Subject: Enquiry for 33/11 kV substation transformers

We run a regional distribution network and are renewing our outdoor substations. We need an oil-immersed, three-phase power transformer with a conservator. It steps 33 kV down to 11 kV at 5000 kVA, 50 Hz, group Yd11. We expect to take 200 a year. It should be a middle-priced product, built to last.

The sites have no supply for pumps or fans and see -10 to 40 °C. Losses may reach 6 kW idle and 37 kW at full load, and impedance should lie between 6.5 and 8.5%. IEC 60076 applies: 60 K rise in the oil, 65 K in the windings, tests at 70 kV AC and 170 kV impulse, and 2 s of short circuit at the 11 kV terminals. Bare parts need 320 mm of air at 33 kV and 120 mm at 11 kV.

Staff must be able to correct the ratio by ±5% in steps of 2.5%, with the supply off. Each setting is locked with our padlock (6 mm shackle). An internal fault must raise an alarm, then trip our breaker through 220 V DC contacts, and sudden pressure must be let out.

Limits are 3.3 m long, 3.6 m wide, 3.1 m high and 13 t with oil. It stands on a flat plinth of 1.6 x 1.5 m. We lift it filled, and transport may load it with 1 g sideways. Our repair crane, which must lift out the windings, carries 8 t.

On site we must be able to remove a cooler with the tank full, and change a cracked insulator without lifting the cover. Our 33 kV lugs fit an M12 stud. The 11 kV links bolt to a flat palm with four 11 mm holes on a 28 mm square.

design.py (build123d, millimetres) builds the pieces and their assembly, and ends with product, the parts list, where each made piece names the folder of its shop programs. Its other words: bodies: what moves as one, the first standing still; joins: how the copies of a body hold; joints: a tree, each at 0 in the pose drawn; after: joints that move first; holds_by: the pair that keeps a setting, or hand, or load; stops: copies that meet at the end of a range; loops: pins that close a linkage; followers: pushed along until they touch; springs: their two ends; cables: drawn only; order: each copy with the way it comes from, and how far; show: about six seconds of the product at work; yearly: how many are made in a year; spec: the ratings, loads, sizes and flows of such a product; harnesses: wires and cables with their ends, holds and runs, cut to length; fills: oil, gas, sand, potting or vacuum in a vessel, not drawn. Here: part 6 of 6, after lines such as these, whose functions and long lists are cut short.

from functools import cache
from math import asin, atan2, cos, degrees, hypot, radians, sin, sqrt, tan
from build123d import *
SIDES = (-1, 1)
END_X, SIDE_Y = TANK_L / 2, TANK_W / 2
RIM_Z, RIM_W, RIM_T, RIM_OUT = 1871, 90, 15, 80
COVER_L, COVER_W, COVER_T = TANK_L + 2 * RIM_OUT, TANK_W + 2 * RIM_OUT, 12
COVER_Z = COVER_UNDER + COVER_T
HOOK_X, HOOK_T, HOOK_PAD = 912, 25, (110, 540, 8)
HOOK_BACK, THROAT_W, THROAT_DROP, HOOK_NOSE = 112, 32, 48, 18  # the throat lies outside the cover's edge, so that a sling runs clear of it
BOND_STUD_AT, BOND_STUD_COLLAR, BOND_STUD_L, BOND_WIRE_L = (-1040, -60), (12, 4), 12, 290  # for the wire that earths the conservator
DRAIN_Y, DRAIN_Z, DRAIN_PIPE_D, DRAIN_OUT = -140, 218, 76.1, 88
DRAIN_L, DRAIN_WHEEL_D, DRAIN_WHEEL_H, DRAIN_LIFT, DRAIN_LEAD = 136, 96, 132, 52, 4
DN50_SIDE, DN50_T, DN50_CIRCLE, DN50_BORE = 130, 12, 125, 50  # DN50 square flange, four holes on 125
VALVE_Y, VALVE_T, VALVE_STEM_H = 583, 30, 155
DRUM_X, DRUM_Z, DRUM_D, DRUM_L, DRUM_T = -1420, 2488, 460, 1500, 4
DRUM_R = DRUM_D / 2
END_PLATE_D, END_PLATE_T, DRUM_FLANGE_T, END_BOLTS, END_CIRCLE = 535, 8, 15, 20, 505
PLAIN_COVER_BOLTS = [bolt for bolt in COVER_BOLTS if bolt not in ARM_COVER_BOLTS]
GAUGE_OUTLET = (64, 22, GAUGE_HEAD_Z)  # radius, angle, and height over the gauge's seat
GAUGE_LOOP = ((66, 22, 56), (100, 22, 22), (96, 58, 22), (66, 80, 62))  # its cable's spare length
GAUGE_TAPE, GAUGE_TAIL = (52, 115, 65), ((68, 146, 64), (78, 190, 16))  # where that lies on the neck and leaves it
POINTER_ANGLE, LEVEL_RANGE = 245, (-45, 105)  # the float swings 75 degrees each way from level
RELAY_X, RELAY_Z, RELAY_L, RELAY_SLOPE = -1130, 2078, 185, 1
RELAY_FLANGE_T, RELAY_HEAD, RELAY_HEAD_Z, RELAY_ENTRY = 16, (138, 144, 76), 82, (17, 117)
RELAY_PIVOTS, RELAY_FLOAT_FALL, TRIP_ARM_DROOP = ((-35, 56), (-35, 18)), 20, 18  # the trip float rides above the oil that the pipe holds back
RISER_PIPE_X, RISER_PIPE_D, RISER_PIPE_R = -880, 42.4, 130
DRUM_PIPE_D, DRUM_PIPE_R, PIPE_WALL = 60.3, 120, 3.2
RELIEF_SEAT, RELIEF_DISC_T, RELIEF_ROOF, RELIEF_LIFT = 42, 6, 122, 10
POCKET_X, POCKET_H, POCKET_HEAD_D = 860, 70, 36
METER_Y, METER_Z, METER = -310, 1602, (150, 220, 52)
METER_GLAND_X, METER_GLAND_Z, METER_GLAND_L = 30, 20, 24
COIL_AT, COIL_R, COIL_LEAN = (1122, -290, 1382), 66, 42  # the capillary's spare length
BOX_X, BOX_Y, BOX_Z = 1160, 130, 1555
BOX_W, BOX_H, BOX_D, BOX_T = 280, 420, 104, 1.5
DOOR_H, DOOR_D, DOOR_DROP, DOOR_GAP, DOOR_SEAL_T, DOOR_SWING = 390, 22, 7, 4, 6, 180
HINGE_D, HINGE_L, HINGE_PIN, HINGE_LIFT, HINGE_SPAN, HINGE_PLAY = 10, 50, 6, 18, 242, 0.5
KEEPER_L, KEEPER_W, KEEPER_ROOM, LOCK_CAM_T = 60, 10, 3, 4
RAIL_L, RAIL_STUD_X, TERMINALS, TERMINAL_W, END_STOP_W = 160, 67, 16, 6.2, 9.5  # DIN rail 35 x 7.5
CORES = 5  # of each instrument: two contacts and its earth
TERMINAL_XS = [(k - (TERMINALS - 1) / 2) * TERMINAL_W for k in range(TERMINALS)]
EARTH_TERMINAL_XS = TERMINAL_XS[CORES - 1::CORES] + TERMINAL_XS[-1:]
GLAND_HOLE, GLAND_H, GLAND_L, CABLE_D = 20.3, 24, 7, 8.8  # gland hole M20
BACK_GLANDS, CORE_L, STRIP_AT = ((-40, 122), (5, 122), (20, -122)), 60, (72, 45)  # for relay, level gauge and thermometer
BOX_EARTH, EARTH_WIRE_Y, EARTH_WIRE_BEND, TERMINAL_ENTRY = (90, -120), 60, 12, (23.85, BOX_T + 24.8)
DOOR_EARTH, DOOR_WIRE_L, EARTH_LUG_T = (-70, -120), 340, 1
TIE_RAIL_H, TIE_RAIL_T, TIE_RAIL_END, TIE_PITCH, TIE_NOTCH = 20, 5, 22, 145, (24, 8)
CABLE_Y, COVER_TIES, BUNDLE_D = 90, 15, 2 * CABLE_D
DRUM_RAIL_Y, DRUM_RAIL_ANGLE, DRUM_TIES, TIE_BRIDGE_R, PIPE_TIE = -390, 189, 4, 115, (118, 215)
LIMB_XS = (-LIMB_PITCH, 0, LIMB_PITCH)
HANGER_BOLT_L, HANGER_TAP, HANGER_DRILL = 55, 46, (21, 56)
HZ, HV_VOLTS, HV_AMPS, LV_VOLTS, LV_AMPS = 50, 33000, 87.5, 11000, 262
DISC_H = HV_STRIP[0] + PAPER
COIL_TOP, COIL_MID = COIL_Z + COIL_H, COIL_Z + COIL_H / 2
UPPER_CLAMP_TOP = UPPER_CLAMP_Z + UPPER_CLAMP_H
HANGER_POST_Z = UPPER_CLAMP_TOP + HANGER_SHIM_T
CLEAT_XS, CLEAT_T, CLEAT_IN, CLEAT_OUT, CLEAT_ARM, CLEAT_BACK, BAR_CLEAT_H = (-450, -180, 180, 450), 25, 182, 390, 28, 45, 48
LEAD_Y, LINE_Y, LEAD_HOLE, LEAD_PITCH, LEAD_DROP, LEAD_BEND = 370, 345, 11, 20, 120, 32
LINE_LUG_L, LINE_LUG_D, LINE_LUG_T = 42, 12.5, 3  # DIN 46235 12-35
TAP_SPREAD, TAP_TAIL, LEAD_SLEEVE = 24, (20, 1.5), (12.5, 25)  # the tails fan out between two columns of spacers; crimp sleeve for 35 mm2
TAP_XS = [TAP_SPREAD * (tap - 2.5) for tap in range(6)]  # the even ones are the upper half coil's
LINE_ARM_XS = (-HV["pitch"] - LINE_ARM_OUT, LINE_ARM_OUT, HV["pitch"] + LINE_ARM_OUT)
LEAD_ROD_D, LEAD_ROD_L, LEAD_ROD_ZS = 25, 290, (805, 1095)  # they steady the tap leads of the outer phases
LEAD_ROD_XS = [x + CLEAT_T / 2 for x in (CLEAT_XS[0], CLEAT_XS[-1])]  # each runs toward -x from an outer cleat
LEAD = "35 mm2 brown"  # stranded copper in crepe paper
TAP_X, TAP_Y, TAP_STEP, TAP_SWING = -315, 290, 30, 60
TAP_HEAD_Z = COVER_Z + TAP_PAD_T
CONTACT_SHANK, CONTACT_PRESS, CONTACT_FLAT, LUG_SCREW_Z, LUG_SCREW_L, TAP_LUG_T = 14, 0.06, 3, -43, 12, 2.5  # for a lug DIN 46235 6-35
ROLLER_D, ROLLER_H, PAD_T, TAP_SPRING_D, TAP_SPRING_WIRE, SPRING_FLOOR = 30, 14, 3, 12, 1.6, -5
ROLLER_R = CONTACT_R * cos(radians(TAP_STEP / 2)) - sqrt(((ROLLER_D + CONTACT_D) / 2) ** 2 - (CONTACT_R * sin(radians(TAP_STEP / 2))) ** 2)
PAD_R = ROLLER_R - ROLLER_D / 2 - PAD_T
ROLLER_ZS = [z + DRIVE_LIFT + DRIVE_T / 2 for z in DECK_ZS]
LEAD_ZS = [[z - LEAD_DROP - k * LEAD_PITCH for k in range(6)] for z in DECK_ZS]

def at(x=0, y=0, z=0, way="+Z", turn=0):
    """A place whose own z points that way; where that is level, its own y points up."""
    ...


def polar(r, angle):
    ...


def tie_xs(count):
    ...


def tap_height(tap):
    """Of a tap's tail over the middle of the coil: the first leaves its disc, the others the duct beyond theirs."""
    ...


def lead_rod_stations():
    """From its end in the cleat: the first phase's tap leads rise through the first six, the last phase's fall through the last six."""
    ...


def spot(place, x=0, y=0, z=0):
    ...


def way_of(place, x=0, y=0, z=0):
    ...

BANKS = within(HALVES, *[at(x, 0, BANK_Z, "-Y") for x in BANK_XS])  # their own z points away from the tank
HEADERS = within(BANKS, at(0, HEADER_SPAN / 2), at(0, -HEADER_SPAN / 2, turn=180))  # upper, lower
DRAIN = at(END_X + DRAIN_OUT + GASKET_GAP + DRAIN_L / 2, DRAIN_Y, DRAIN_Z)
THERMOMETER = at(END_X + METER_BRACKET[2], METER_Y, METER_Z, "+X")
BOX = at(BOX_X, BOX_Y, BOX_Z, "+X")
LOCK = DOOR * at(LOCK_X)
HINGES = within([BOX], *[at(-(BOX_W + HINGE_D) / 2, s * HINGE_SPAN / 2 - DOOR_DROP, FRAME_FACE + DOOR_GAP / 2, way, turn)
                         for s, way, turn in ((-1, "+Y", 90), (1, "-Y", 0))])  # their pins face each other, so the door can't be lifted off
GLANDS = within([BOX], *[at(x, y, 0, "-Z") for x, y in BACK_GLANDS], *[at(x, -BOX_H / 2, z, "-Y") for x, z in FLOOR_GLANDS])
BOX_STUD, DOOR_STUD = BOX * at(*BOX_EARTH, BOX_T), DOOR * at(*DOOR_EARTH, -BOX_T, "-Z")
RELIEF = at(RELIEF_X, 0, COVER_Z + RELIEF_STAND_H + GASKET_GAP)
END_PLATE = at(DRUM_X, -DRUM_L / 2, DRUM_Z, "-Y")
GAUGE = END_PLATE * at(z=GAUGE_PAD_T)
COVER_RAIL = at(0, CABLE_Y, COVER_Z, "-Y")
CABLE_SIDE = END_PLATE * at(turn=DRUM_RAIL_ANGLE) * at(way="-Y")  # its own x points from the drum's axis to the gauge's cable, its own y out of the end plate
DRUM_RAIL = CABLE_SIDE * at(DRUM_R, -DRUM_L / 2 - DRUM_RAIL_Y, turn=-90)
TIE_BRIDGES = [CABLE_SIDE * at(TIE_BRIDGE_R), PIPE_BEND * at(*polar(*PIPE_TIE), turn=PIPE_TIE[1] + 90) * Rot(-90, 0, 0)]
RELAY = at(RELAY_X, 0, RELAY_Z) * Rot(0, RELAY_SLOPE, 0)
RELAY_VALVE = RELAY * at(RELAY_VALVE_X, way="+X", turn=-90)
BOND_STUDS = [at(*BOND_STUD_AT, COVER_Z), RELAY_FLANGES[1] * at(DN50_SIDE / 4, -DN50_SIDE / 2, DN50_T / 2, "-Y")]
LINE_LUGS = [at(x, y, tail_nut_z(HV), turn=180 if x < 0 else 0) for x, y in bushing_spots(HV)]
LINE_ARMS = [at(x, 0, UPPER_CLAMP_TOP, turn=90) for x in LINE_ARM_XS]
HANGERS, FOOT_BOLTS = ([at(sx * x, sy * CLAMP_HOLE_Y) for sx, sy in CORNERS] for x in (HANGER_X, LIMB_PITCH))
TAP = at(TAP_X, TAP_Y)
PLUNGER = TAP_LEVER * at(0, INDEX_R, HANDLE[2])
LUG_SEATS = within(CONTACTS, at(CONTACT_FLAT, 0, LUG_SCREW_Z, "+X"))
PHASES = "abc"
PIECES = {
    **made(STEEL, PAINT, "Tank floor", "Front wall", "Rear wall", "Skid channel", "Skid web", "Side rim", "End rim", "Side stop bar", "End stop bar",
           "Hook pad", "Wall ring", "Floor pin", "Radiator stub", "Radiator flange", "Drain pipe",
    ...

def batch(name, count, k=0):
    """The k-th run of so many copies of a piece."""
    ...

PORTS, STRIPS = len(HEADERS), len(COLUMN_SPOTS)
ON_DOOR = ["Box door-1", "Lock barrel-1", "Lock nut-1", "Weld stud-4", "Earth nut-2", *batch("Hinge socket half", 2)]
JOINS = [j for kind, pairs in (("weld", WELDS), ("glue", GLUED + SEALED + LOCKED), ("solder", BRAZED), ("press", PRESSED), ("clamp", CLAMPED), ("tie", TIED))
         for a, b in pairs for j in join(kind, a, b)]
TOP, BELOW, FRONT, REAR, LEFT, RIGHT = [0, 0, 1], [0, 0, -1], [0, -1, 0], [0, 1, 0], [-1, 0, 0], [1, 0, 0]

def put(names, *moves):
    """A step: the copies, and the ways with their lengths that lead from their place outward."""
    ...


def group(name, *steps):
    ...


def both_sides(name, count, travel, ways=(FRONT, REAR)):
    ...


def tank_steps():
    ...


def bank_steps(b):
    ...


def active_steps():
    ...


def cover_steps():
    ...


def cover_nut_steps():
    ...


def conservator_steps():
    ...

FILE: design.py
def terminal_row():
    plain, earth = (iter(batch(name, TERMINALS)) for name in ("Rail terminal", "Earth terminal"))
    return [next(earth if x in EARTH_TERMINAL_XS else plain) for x in TERMINAL_XS]


def box_steps():
    glands, nuts, back = batch("Cable gland", len(GLANDS)), batch("Gland nut", len(GLANDS)), len(BACK_GLANDS)
    fitted = [put("Door seal-1", RIGHT, 60), put(nuts[:back], RIGHT, 160), put(nuts[back:], TOP, 60, RIGHT, 120), put("@rail", RIGHT, 160), put(batch("Stud nut", 2) + ["Earth nut-1"], RIGHT, 160)]
    door_open = {copy: [0, -BOX_W - HINGE_D, 0] for copy in ON_DOOR + ["Lock plug-1"]}  # it swings there on its hinges
    return group(
        "terminal box", put("Box body-1"), put(batch("Weld stud", 3), RIGHT, 150), put(batch("Box ear", 2), LEFT, 30), put("Box frame-1", RIGHT, 30),
        put("Box roof-1", TOP, 30), put("Lock keeper-1", RIGHT, 60),
        group("door", put("Box door-1"), put(batch("Hinge socket half", 2), FRONT, 30), put("Weld stud-4", LEFT, 40), put("Earth nut-2", LEFT, 40),
              put("Lock barrel-1", RIGHT, 30), put("Lock nut-1", LEFT, 40), put("Lock plug-1", LEFT, 40)),
        put("@door", FRONT, KEEPER_W - KEEPER_ROOM + 0.3, RIGHT, 60), *[put(f"Hinge pin half-{n}", way, HINGE_LIFT + 2, FRONT, 60) for n, way in enumerate((BELOW, TOP), 1)],
        put(glands[:back], LEFT, 30), put(glands[back:], BELOW, 30),
        group("rail", put("Terminal rail-1"), *[put(c, REAR, 160) for c in ["Rail end stop-1", *terminal_row(), "Rail end stop-2"]]),
        *[{**step, "aside": door_open} for step in fitted])


# The active part is dried and its press screws are drawn up again before it goes into the tank;
# the oil comes last, and is bled at the bushings, banks and relay. None of this is a step
ORDER = [
    tank_steps(), put("@tank"), put(batch("Foot pad", 4), TOP, 1800), put("Cover gasket-1", TOP, 40),
    group("active part", *active_steps(), cover_steps(), put("@cover", TOP, 44, REAR, 40, TOP, 1100),
          *[put(batch("Hanger bolt", 2, k), BELOW, HANGER_BOLT_L + 5, way, 320) for k, way in enumerate((FRONT, REAR))],
          *[put(f"Lug screw-{n}", way_of(seat, z=1), LUG_SCREW_L + 2, REAR, 250) for n, seat in enumerate(LUG_SEATS, 1)],
          put([f"Riser {p}-1" for p in PHASES], BELOW, 35, RIGHT, 70, TOP, 70, FRONT, 300),
          *[put(batch(name, 3), BELOW, 35, RIGHT, 50, FRONT, 300) for name in ("LV lead washer", "LV lead nut")],
          *[put(batch(name, 3), BELOW, 40, REAR, 300) for name in ("Line lug", "HV lead washer", "HV lead nut")]),
    put("@active part", TOP, 1800),
    put(batch("Cover bolt", len(PLAIN_COVER_BOLTS)), TOP, 80), *cover_nut_steps(),
    put("Cover bond-1", REAR, 80), *[put(f"Earth bolt-{n}", way, 30, REAR, 200) for n, way in ((3, BELOW), (4, TOP))],
    *conservator_steps(),
    put("Relief gasket-1", TOP, 40), put(["Relief valve body-1", "Relief disc-1", "Relief spring-1"], TOP, 60), put("Thermometer probe-1", TOP, 240),
    *[bank_steps(b) for b in range(len(BANKS))],
    *both_sides("Radiator gasket", 6, 60),
    *[put(f"@bank {b + 1}", way_of(bank, z=1), 150) for b, bank in enumerate(BANKS)],
    *both_sides("Radiator bolt", 24, 50),
    *[put(batch("Screw plug", PORTS)[k::2], way, 40) for k, way in enumerate((TOP, BELOW))],
    put(batch("Radiator brace", 2), TOP, 100), *both_sides("Brace bolt", 2, 35), *both_sides("Brace nut", 2, 30, (REAR, FRONT)),
    put("Pipe gasket-1", RIGHT, 40), put(["Drain valve body-1", "Drain handwheel-1", "Drain gate-1"], RIGHT, 60), put("Pipe gasket-2", RIGHT, 40), put("Drain blank-1", RIGHT, 40),
    *[put(bolt, LEFT, 35) for bolt in batch("Drain bolt", 4)], put(batch("Drain bolt", 4, 1), RIGHT, 35), put("Sealing ring-1", RIGHT, 40), put("Sample valve-1", RIGHT, 40),
    *both_sides("Earth bolt", 1, 30),
    put(["Rating plate-1", "Tag plate-1"], RIGHT, 40), put(batch("Plate rivet", 8), RIGHT, 40),
    put(["Thermometer case-1", "Thermometer dial-1", "Thermometer glass-1", "Thermometer knob-1"], RIGHT, 100), put(batch("Thermometer screw", 3), RIGHT, 100),
    box_steps(), put("@terminal box", RIGHT, 60), put(batch("Box bolt", 4), RIGHT, 40), put(batch("Box nut", 4), LEFT, 30, TOP, 40, REAR, 500),
]

# The circuits:
# 33 kV, 87.5 A from the station: HV stem, line lead, upper half winding, tap tail, tap lead, contact, roller, contact, tap lead, tap tail, lower half winding, star link.
# 11 kV, 262 A to the station: LV winding with its tails, delta bars, risers, LV stem, flag.
# 220 V DC, 0.3 A from the station's protection, through the glands in the box's floor: the gas relay's alarm and trip contacts
# (terminals 1 to 4), the level gauge's low and high contacts (6 to 9) and the thermometer's alarm and trip (11 to 14), each by a cable of its own,
# whose fifth core earths the case (5, 10, 15); terminal 16 takes the station's earth. Breakers and fuses are the station's.
# Earth: core, strap, clamp and hangers (their seats are masked), cover, boss, bond, boss, tank, earth bosses; the conservator and the door by their wires.
def laid(ends, holds, *way, bend=LEAD_BEND):
    """A run through named ends and holds and the points between them, each stretch with its free length."""
    places = {name: Vector(place["at"]) for name, place in {**ends, **holds}.items()}
    run, points = [way[0]], []
    for item in way[1:]:
        if not isinstance(item, str):
            points.append(item)
            continue
        line = [places[run[-1]], *map(Vector, points), places[item]]
        legs = [b - a for a, b in zip(line, line[1:])]
        turns = [radians(a.get_angle(b)) for a, b in zip(legs, legs[1:])]
        run += [round(sum(leg.length for leg in legs) - sum(bend * (2 * tan(turn / 2) - turn) for turn in turns)), *points, item]
        points = []
    return run


def coil_end(phase, upper, x, y, z, out):
    """In the sleeve of a tail, whose middle is given from the limb's axis."""
    mouth = [LIMB_XS[phase] + x, y, z + out[2] * LEAD_SLEEVE[1] / 2]
    return {"on": f"{'Upper ' * upper}HV half winding-{phase + 1}", "by": "weld", "at": mouth, "out": out}  # crimped cold and taped


def tap_lead(phase, tap):
    """From a contact down to its own level, through the cleats, and up into its tail's sleeve; the last phase's leads fall to the middle one's levels once they are past it."""
    tail_x, place = LIMB_XS[phase] + TAP_XS[tap], LUG_SEATS[6 * phase + tap]
    way = 1 if tail_x > TAP_X else -1
    level = tap if way > 0 else 5 - tap
    z, low = LEAD_ZS[phase][level], LEAD_ZS[1][level]
    x, y, _ = spot(place)
    ends = {"contact": {"on": f"Tap contact-{6 * phase + tap + 1}", "by": "ring M6", "at": spot(place), "out": BELOW, "row": way_of(place, z=1)},
            "coil": coil_end(phase, tap % 2 == 0, TAP_XS[tap], LEAD_Y, COIL_MID + tap_height(tap), BELOW)}
    rod_x = tail_x if way < 0 else LEAD_ROD_XS[1] - lead_rod_stations()[-1 - tap]
    holds = {f"cleat{n}": {"by": f"Lead cleat-{n}", "at": [cleat_x, LEAD_Y, low if cleat_x == CLEAT_XS[-1] else z], "along": [way, 0, 0]}
             for n, cleat_x in enumerate(CLEAT_XS, 1) if min(TAP_X, tail_x) < cleat_x < max(TAP_X, tail_x)}
    first = next(iter(holds.values()))["at"][0] - way * (CLEAT_T / 2 + LEAD_BEND)
    onward = (["cleat1", [tail_x, LEAD_Y, z], "rod"], ["cleat2", [tail_x, LEAD_Y, z]],
              ["cleat2", "cleat3", [rod_x, LEAD_Y, z], "rod", [rod_x, LEAD_Y, low], "cleat4", [tail_x, LEAD_Y, low]])[phase]
    if "rod" in onward:
        holds["rod"] = {"by": f"Lead rod-{phase // 2 + 1}", "at": [rod_x, LEAD_Y, LEAD_ROD_ZS[phase // 2]], "along": [0, 0, -way]}
    run = laid(ends, holds, "contact", [x, y, z], [first, LEAD_Y, z], *onward, "coil")
    net = f"{PHASES[phase].upper()}{tap + 2}"
    return {"name": f"Tap lead {net}", "after": "@cover", "ends": ends, "holds": holds,
            "runs": [{"via": run, "dressed": True}], "wires": [[net, "contact.1", "coil.1", LEAD, HV_AMPS]]}


def line_lead(phase):
    limb_x, z, mouth = LIMB_XS[phase], COIL_TOP - DISC_H / 2, LINE_LUGS[phase] * at(LINE_LUG_L, 0, 0.5 - LINE_LUG_D / 2)
    ends = {"coil": coil_end(phase, True, 0, LINE_Y, z, TOP),
            "stem": {"on": f"Line lug-{phase + 1}", "by": "weld", "at": spot(mouth), "out": way_of(mouth, x=1)}}  # crimped in the lug
    arm_x = LINE_ARM_XS[phase]
    holds = {"arm": {"by": f"Line arm-{phase + 1}", "at": spot(LINE_ARMS[phase], LINE_Y, 0, CLEAT_T / 2), "along": TOP}}
    run = laid(ends, holds, "coil", [limb_x, LINE_Y, z + 2 * LEAD_BEND], [arm_x, LINE_Y, UPPER_CLAMP_TOP - 2 * LEAD_BEND], "arm",
               [arm_x, LINE_Y, spot(mouth)[2]], spot(mouth, x=LINE_LUG_L), "stem")
    net = PHASES[phase].upper()
    return {"name": f"Line lead {net}", "after": f"Line lug-{phase + 1}", "ends": ends, "holds": holds,
            "runs": [{"via": run, "dressed": True}], "wires": [[net, "coil.1", "stem.1", LEAD, HV_AMPS]]}


def ties(name, copy, rail, count=1, d=CABLE_D):
    """They hold a cable or bundle of that diameter on a rail's edge."""
    return {f"{name}{n}": {"tie": copy, "at": spot(rail, x, TIE_RAIL_H + d / 2), "along": way_of(rail, x=1)} for n, x in enumerate(tie_xs(count), 1)}


def on_gauge(r, angle, z):
    return spot(GAUGE, *polar(r, angle), z)


def behind_gland(name, rise=0):
    x, y = BACK_GLANDS[list(INSTRUMENTS).index(name)]
    return spot(BOX, x, y + rise, DROP_X - BOX_X)


def instrument_cables(title, names, holds, *ways):
    """Each instrument's two contacts and its case go by five cores, along the ways and through its gland in the box's back, to five terminals."""
    ends, holds, runs, cables, wires = {}, dict(holds), [], [], []
    for name in names:
        k, (copy, outlet, out, contacts) = list(INSTRUMENTS).index(name), INSTRUMENTS[name]
        (x, y), gland, strip, box = BACK_GLANDS[k], f"{name}_gland", f"{name}_strip", f"{name}_box"
        side, row_x = (1 if y > 0 else -1), TERMINAL_XS[CORES * k + CORES // 2]
        ends[name] = {"on": copy, "by": "lead", "at": outlet, "out": out}
        ends[strip] = {"by": "strip", "at": spot(BOX, x, side * STRIP_AT[0], STRIP_AT[1]), "along": way_of(BOX, y=-side)}
        ends[box] = {"on": f"Rail terminal-{4 * k + 3}", "by": "ferrule", "at": spot(BOX, row_x, side * TERMINAL_ENTRY[0], TERMINAL_ENTRY[1]),
                     "out": way_of(BOX, y=side), "row": REAR, "pitch": TERMINAL_W}
        holds[gland] = {"by": f"Cable gland-{k + 1}", "at": spot(GLANDS[k], z=(GLAND_H - GLAND_L) / 2), "along": RIGHT}
        runs += [laid(ends, holds, gland, spot(BOX, x, y, STRIP_AT[1]), strip), [strip, CORE_L, box]]
        cores = list(zip([f"{name} {contact}{pole}" for contact in contacts for pole in ("+", "")] + ["PE"], "12345", ("brown", "black", "grey", "blue", "green-yellow")))
        cables.append({"kind": "5x1.5 cable", "d": CABLE_D, "from": name, "to": strip, "cores": [[net, pin, pin, colour, SIGNAL_AMPS] for net, pin, colour in cores]})
        wires += [[net, f"{strip}.{pin}", f"{box}.{pin}", f"1.5 mm2 {colour}", SIGNAL_AMPS] for net, pin, colour in cores]
    return {"name": title, "ends": ends, "holds": holds, "runs": [{**words, "via": laid(ends, holds, *way)} for way, words in ways] + runs, "cables": cables, "wires": wires}


def conservator_cables():
    """The gauge's cable goes round the end plate's edge, along the drum and down its pipe; it shares the cover's rail with the relay's."""
    drum_ties = ties("drum", "Drum rail-1", DRUM_RAIL, DRUM_TIES)
    cover_ties = ties("cover", "Cable rail-1", COVER_RAIL, COVER_TIES, BUNDLE_D)
    holds = {"neck": {"by": "tape", "on": "Level gauge case-1", "at": on_gauge(*GAUGE_TAPE), "along": way_of(GAUGE, *polar(1, GAUGE_TAPE[1] + 90))},
             **ties("plate", "Tie bridge-1", TIE_BRIDGES[0]), **drum_ties, **ties("pipe", "Tie bridge-2", TIE_BRIDGES[1]), **cover_ties,
             "fork": {"at": [DROP_X, CABLE_Y + 20, RIM_Z - 110], "along": BELOW}}
    rim, over, rail_z, edge_x = END_PLATE_D / 2 + 2 * CABLE_D, TIE_RAIL_H + CABLE_D / 2, COVER_Z + TIE_RAIL_H + BUNDLE_D / 2, COVER_L / 2 + 35
    down_the_drum = [spot(END_PLATE, *polar(DRUM_R + over, angle), -DRUM_L / 2 - y) for angle, y in ((DRUM_RAIL_ANGLE, -100), (215, 0), (245, DRUM_PIPE_D / 2 + over))]
    return instrument_cables(
        "Conservator cables", ("relay", "level"), holds,
        (["level", *[on_gauge(*point) for point in GAUGE_LOOP], "neck"], {}),
        (["neck", *[on_gauge(*point) for point in GAUGE_TAIL], "plate1", spot(CABLE_SIDE, rim, over), spot(CABLE_SIDE, rim, -40), "drum1"], {"cover": "grey sleeve"}),  # over the flange's edge
        ([*drum_ties, *down_the_drum, "pipe1", [RELAY_X - RELAY_L / 2, CABLE_Y, rail_z + 20], "cover1"], {}),
        (["relay", [RELAY_GLAND[0], 150, RELAY_GLAND[2]], [RELAY_GLAND[0], CABLE_Y + 10, rail_z], "cover1"], {}),
        ([*cover_ties, [edge_x, CABLE_Y, rail_z], [edge_x, CABLE_Y, RIM_Z - 25], [DROP_X, CABLE_Y + 20, RIM_Z - 75], "fork"], {}),
        *[(["fork", behind_gland(name), f"{name}_gland"], {}) for name in ("relay", "level")])


def earth_wire():
    """From the box's stud, round the rail's end, to the terminal for the station's earth core."""
    (x, y), last_x = BOX_EARTH, TERMINAL_XS[-1]
    ends = {"stud": {"on": "Weld stud-3", "by": "ring M5", "at": spot(BOX_STUD), "out": TOP, "row": RIGHT},
            "box": {"on": terminal_row()[-1], "by": "ferrule", "at": spot(BOX, last_x, *TERMINAL_ENTRY), "out": TOP}}
    run = laid(ends, {}, "stud", *[spot(BOX, *point, TERMINAL_ENTRY[1]) for point in ((x, -EARTH_WIRE_Y), (x, EARTH_WIRE_Y), (last_x, EARTH_WIRE_Y))], "box", bend=EARTH_WIRE_BEND)
    return {"name": "Box earth", "after": "@rail", "ends": ends, "runs": [{"via": run, "dressed": True}], "wires": [["PE", "stud.1", "box.1", "2.5 mm2 green-yellow"]]}


def door_earth_wire():
    """From the box's stud to the door's, with slack for the door's whole swing."""
    ends = {"box": {"on": "Weld stud-3", "by": "ring M5", "at": spot(BOX_STUD, z=EARTH_LUG_T), "out": FRONT, "row": RIGHT, "after": "@rail"},
            "door": {"on": "Weld stud-4", "by": "ring M5", "at": spot(DOOR_STUD), "out": TOP, "row": LEFT}}
    return {"name": "Door earth", "after": "Weld stud-4", "ends": ends, "runs": [["box", DOOR_WIRE_L, "door"]], "wires": [["PE", "box.1", "door.1", "2.5 mm2 flex green-yellow"]]}


def conservator_earth_wire():
    """Round the gaskets of the relay's pipe, from the cover to the conservator's flange."""
    ends = {name: {"on": f"Bond stud-{n}", "by": "ring M6", "at": spot(stud, z=BOND_STUD_COLLAR[1]), "out": out, "row": way_of(stud, z=1)}
            for n, (name, stud, out) in enumerate(zip(("cover", "flange"), BOND_STUDS, (LEFT, FRONT)), 1)}
    return {"name": "Conservator earth", "after": "@conservator", "ends": ends, "runs": [["cover", BOND_WIRE_L, "flange"]], "wires": [["PE", "cover.1", "flange.1", "10 mm2 flex green-yellow"]]}


DROP_X, SIGNAL_AMPS = END_X + 30, 0.3
RELAY_GLAND = spot(RELAY, RELAY_ENTRY[0], RELAY_HEAD[1] / 2 + GLAND_H, RELAY_ENTRY[1])
METER_OUTLETS = [spot(THERMOMETER, s * METER_GLAND_X, -METER[1] / 2 - METER_GLAND_L, METER_GLAND_Z) for s in SIDES]
INSTRUMENTS = {"relay": ("Gas relay case-1", RELAY_GLAND, REAR, ("alarm", "trip")),
               "level": ("Level gauge case-1", on_gauge(*GAUGE_OUTLET), REAR, ("low", "high")),
               "thermometer": ("Thermometer case-1", METER_OUTLETS[1], BELOW, ("alarm", "trip"))}
HARNESSES = [
    *[tap_lead(phase, tap) for phase in range(3) for tap in range(6)], *[line_lead(phase) for phase in range(3)],
    conservator_cables(), earth_wire(), door_earth_wire(), conservator_earth_wire(),
    instrument_cables("Thermometer cable", ("thermometer",), {},
                      (["thermometer", [*METER_OUTLETS[1][:2], behind_gland("thermometer", -5)[2]], behind_gland("thermometer"), "thermometer_gland"], {})),
]

# The thermometer's armoured capillary: up from the probe, over the cover's edge, and three spare turns on the upper stiffener.
SPARE = at(*COIL_AT) * Rot(0, COIL_LEAN, 0)
CAPILLARY = {"d": 4, "finish": "stainless steel", "through": [
    ["tank", [POCKET_X, 0, COVER_Z + POCKET_H + 30], TOP], ["tank", [POCKET_X + 5, -50, 2150], FRONT], ["tank", [POCKET_X + 25, -105, 2050], BELOW],
    ["tank", [960, -110, 1990], RIGHT], ["tank", [1020, -100, 1965], RIGHT], ["tank", [1090, -70, 2002], RIGHT], ["tank", [1148, -40, 1890], BELOW],
    ["tank", [1125, -130, 1680], [-0.2, -0.3, -1]], ["tank", [1100, -180, 1480], BELOW],
    *[["tank", spot(SPARE, *polar(COIL_R, 90 - 90 * k), 1.3 * k), way_of(SPARE, *polar(1, -90 * k))] for k in range(15)],
    ["tank", METER_OUTLETS[0], TOP]]}

product = {
    "name": "Oil-immersed power transformer 5000 kVA 33/11 kV with conservator",
    "yearly": 200,
    "pieces": PIECES,
    "bodies": {
        "tank": ["Tank floor-1"],
        "tap rotor": ["Tap spindle-1", "Tap handle-1", "Tap shaft-1", "Index plunger body-1", *batch("Spindle pin", 2), *batch("Spindle seal", 2), *batch("Drive plate", 3), *batch("Drive pin", 3)],
        "index pin": ["Index plunger pin-1"],
        **{f"roller {p}": [f"Tap roller-{k + 1}", f"Roller pad-{k + 1}"] for k, p in enumerate(PHASES)},
        "door": ON_DOOR,
        "lock cam": ["Lock plug-1"],
        "handwheel": ["Drain handwheel-1"],
        "gate": ["Drain gate-1"],
        **{f"valve disc {n}": [f"Radiator valve disc-{n}"] for n in range(1, PORTS + 1)},
        "relay valve disc": ["Relay valve disc-1"],
        "alarm float": ["Alarm float-1"],
        "trip float": ["Trip float-1"],
        "level float": ["Level pointer-1", "Level float-1"],
        "relief disc": ["Relief disc-1"],
    },
    "joins": JOINS,
    "joints": [
        {"name": "tap", "type": "hinge", "on": "tank", "moves": "tap rotor", "at": spot(TAP, z=TAP_HEAD_Z), "axis": TOP, "range": [-TAP_SWING, TAP_SWING],
         "after": {"tap lock": 5}, "holds_by": ["Index plunger pin-1", "Tap head-1"]},
        {"name": "tap lock", "type": "slide", "on": "tap rotor", "moves": "index pin", "at": spot(PLUNGER), "axis": TOP, "range": [0, 5]},
        *[{"name": f"contact {p}", "type": "slide", "on": "tap rotor", "moves": f"roller {p}", "at": spot(TAP, 0, ROLLER_R, z), "axis": REAR, "range": [-5, 0.2]} for p, z in zip(PHASES, ROLLER_ZS)],
        {"name": "door", "type": "hinge", "on": "tank", "moves": "door", "at": spot(HINGES[0]), "axis": BELOW, "range": [0, DOOR_SWING], "after": {"door lock": 90}},
        {"name": "door lock", "type": "hinge", "on": "door", "moves": "lock cam", "at": spot(LOCK), "axis": RIGHT, "range": [0, 90], "holds_by": ["Lock plug-1", "Lock barrel-1"]},
        {"name": "drain", "type": "screw", "on": "tank", "moves": "handwheel", "at": spot(DRAIN, z=90), "axis": TOP, "pitch": DRAIN_LEAD, "range": [0, 360 * DRAIN_LIFT / DRAIN_LEAD]},
        {"name": "drain gate", "type": "slide", "on": "tank", "moves": "gate", "at": spot(DRAIN), "axis": TOP, "range": [0, DRAIN_LIFT]},
        *[{"name": f"radiator valve {n}", "type": "hinge", "on": "tank", "moves": f"valve disc {n}", "at": spot(header, z=VALVE_Y), "axis": way_of(header, y=-1), "range": [0, 90],
           "holds_by": [f"Radiator valve disc-{n}", f"Radiator valve body-{n}"]} for n, header in enumerate(HEADERS, 1)],
        {"name": "relay valve", "type": "hinge", "on": "tank", "moves": "relay valve disc", "at": spot(RELAY_VALVE), "axis": way_of(RELAY_VALVE, y=-1), "range": [0, 90],
         "holds_by": ["Relay valve disc-1", "Relay valve body-1"]},
        *[{"name": name, "type": "hinge", "on": "tank", "moves": name, "at": spot(RELAY, x, 0, z), "axis": REAR, "range": [0, RELAY_FLOAT_FALL], "holds_by": "load"}
          for name, (x, z) in zip(("alarm float", "trip float"), RELAY_PIVOTS)],
        {"name": "oil level", "type": "hinge", "on": "tank", "moves": "level float", "at": spot(GAUGE), "axis": REAR, "range": LEVEL_RANGE, "holds_by": "load"},
        {"name": "relief", "type": "slide", "on": "tank", "moves": "relief disc", "at": spot(RELIEF, z=RELIEF_ROOF), "axis": TOP, "range": [0, RELIEF_LIFT], "holds_by": "load"},
    ],
    "stops": [{"joint": "tap", "at": s * TAP_SWING, "between": ["Tap handle-1", f"Stop pin-{n}"]} for n, s in enumerate(SIDES, 1)],
    "loops": [{"between": ["handwheel", "gate"], "at": spot(DRAIN, z=27), "axis": TOP}],
    "followers": [{"joint": f"contact {p}", "between": [f"Tap roller-{k + 1}", *batch("Tap contact", 6, k)], "toward": 1} for k, p in enumerate(PHASES)],
    "springs": [
        *[{"copy": f"Tap spring-{k + 1}", "from": ["tap rotor", spot(TAP, 0, SPRING_FLOOR, z)], "to": [f"roller {PHASES[k]}", spot(TAP, 0, PAD_R, z)]} for k, z in enumerate(ROLLER_ZS)],
        {"copy": "Relief spring-1", "from": ["relief disc", spot(RELIEF, z=RELIEF_SEAT + RELIEF_DISC_T)], "to": ["tank", spot(RELIEF, z=RELIEF_ROOF)]},
    ],
    "cables": [CAPILLARY],
    "harnesses": HARNESSES,
    "order": ORDER,
    "show": [
        {"move": {"door lock": 90, "tap lock": 5}, "seconds": 0.5},
        {"move": {"door": 110, "tap": TAP_SWING, "radiator valve 5": 90}, "seconds": 1.5},
        {"move": {"drain": 1440, "oil level": 70, "tap": -TAP_SWING}, "seconds": 2},
        {"move": {"door": 0, "tap": 0, "drain": 0, "oil level": 0, "radiator valve 5": 0}, "seconds": 2},
        {"move": {"door lock": 0, "tap lock": 0}, "seconds": 0.5},
    ],
    "fills": [{"in": "Tank floor-1", "of": "mineral oil", "litres": 2580}],
    "spec": {
        "grams": 11_500_000,
        "volts": HV_VOLTS, "amps": HV_AMPS, "hz": HZ, "ka": 1.25, "bil_kv": 170, "watts_lost": 38430, "cooling": "ONAN",
        "size": [3000, 3260, 2780],
        # The relief valve's setting, a sling's share of the whole and of the active part, the pull of a line on a bushing (IEC 60137), and a post's share of 1 g in transport (IEC 60076-1).
        "loads": [
            {"in": "Front wall-1", "bar": 0.35},
            {"on": "Lifting hook-1", "newtons": 30000, "way": TOP, "at": [-HOOK_X, -SIDE_Y - HOOK_PAD[2] - HOOK_BACK - THROAT_W / 2, RIM_Z - THROAT_DROP]},
            {"on": "Cover lug-1", "newtons": 17000, "way": TOP},
            {"on": "HV cap-2", "newtons": 500, "way": REAR},
            {"on": "Hanger post-1", "newtons": 15500, "way": RIGHT, "at": spot(HANGERS[0], z=HANGER_POST_Z)},
        ],
        "flows": [
            {"of": "mineral oil", "bar": 0.5, "in": [RISER_PIPE_X, 0, COVER_Z], "out": [DRUM_X, 0, DRUM_Z - DRUM_R], "open": {"relay valve": 0}, "shut": {"relay valve": 90}},
            {"of": "mineral oil", "bar": 0.5, "in": [END_X, DRAIN_Y, DRAIN_Z], "out": spot(DRAIN, DRAIN_L / 2 - DN50_T), "open": {"drain": 360 * DRAIN_LIFT / DRAIN_LEAD}, "shut": {"drain": 0}},
        ],
        "mates": [["HV porcelain-2", "bushing 24/250"], ["LV porcelain-2", "bushing 24/630"], ["HV pad-2", "tank hole 24/250"], ["LV pad-2", "tank hole 24/630"],
                  ["Radiator valve body-1", "radiator seat"], ["Radiator flange-1", "radiator"], ["Terminal rail-1", "DIN rail"]],
    },
}
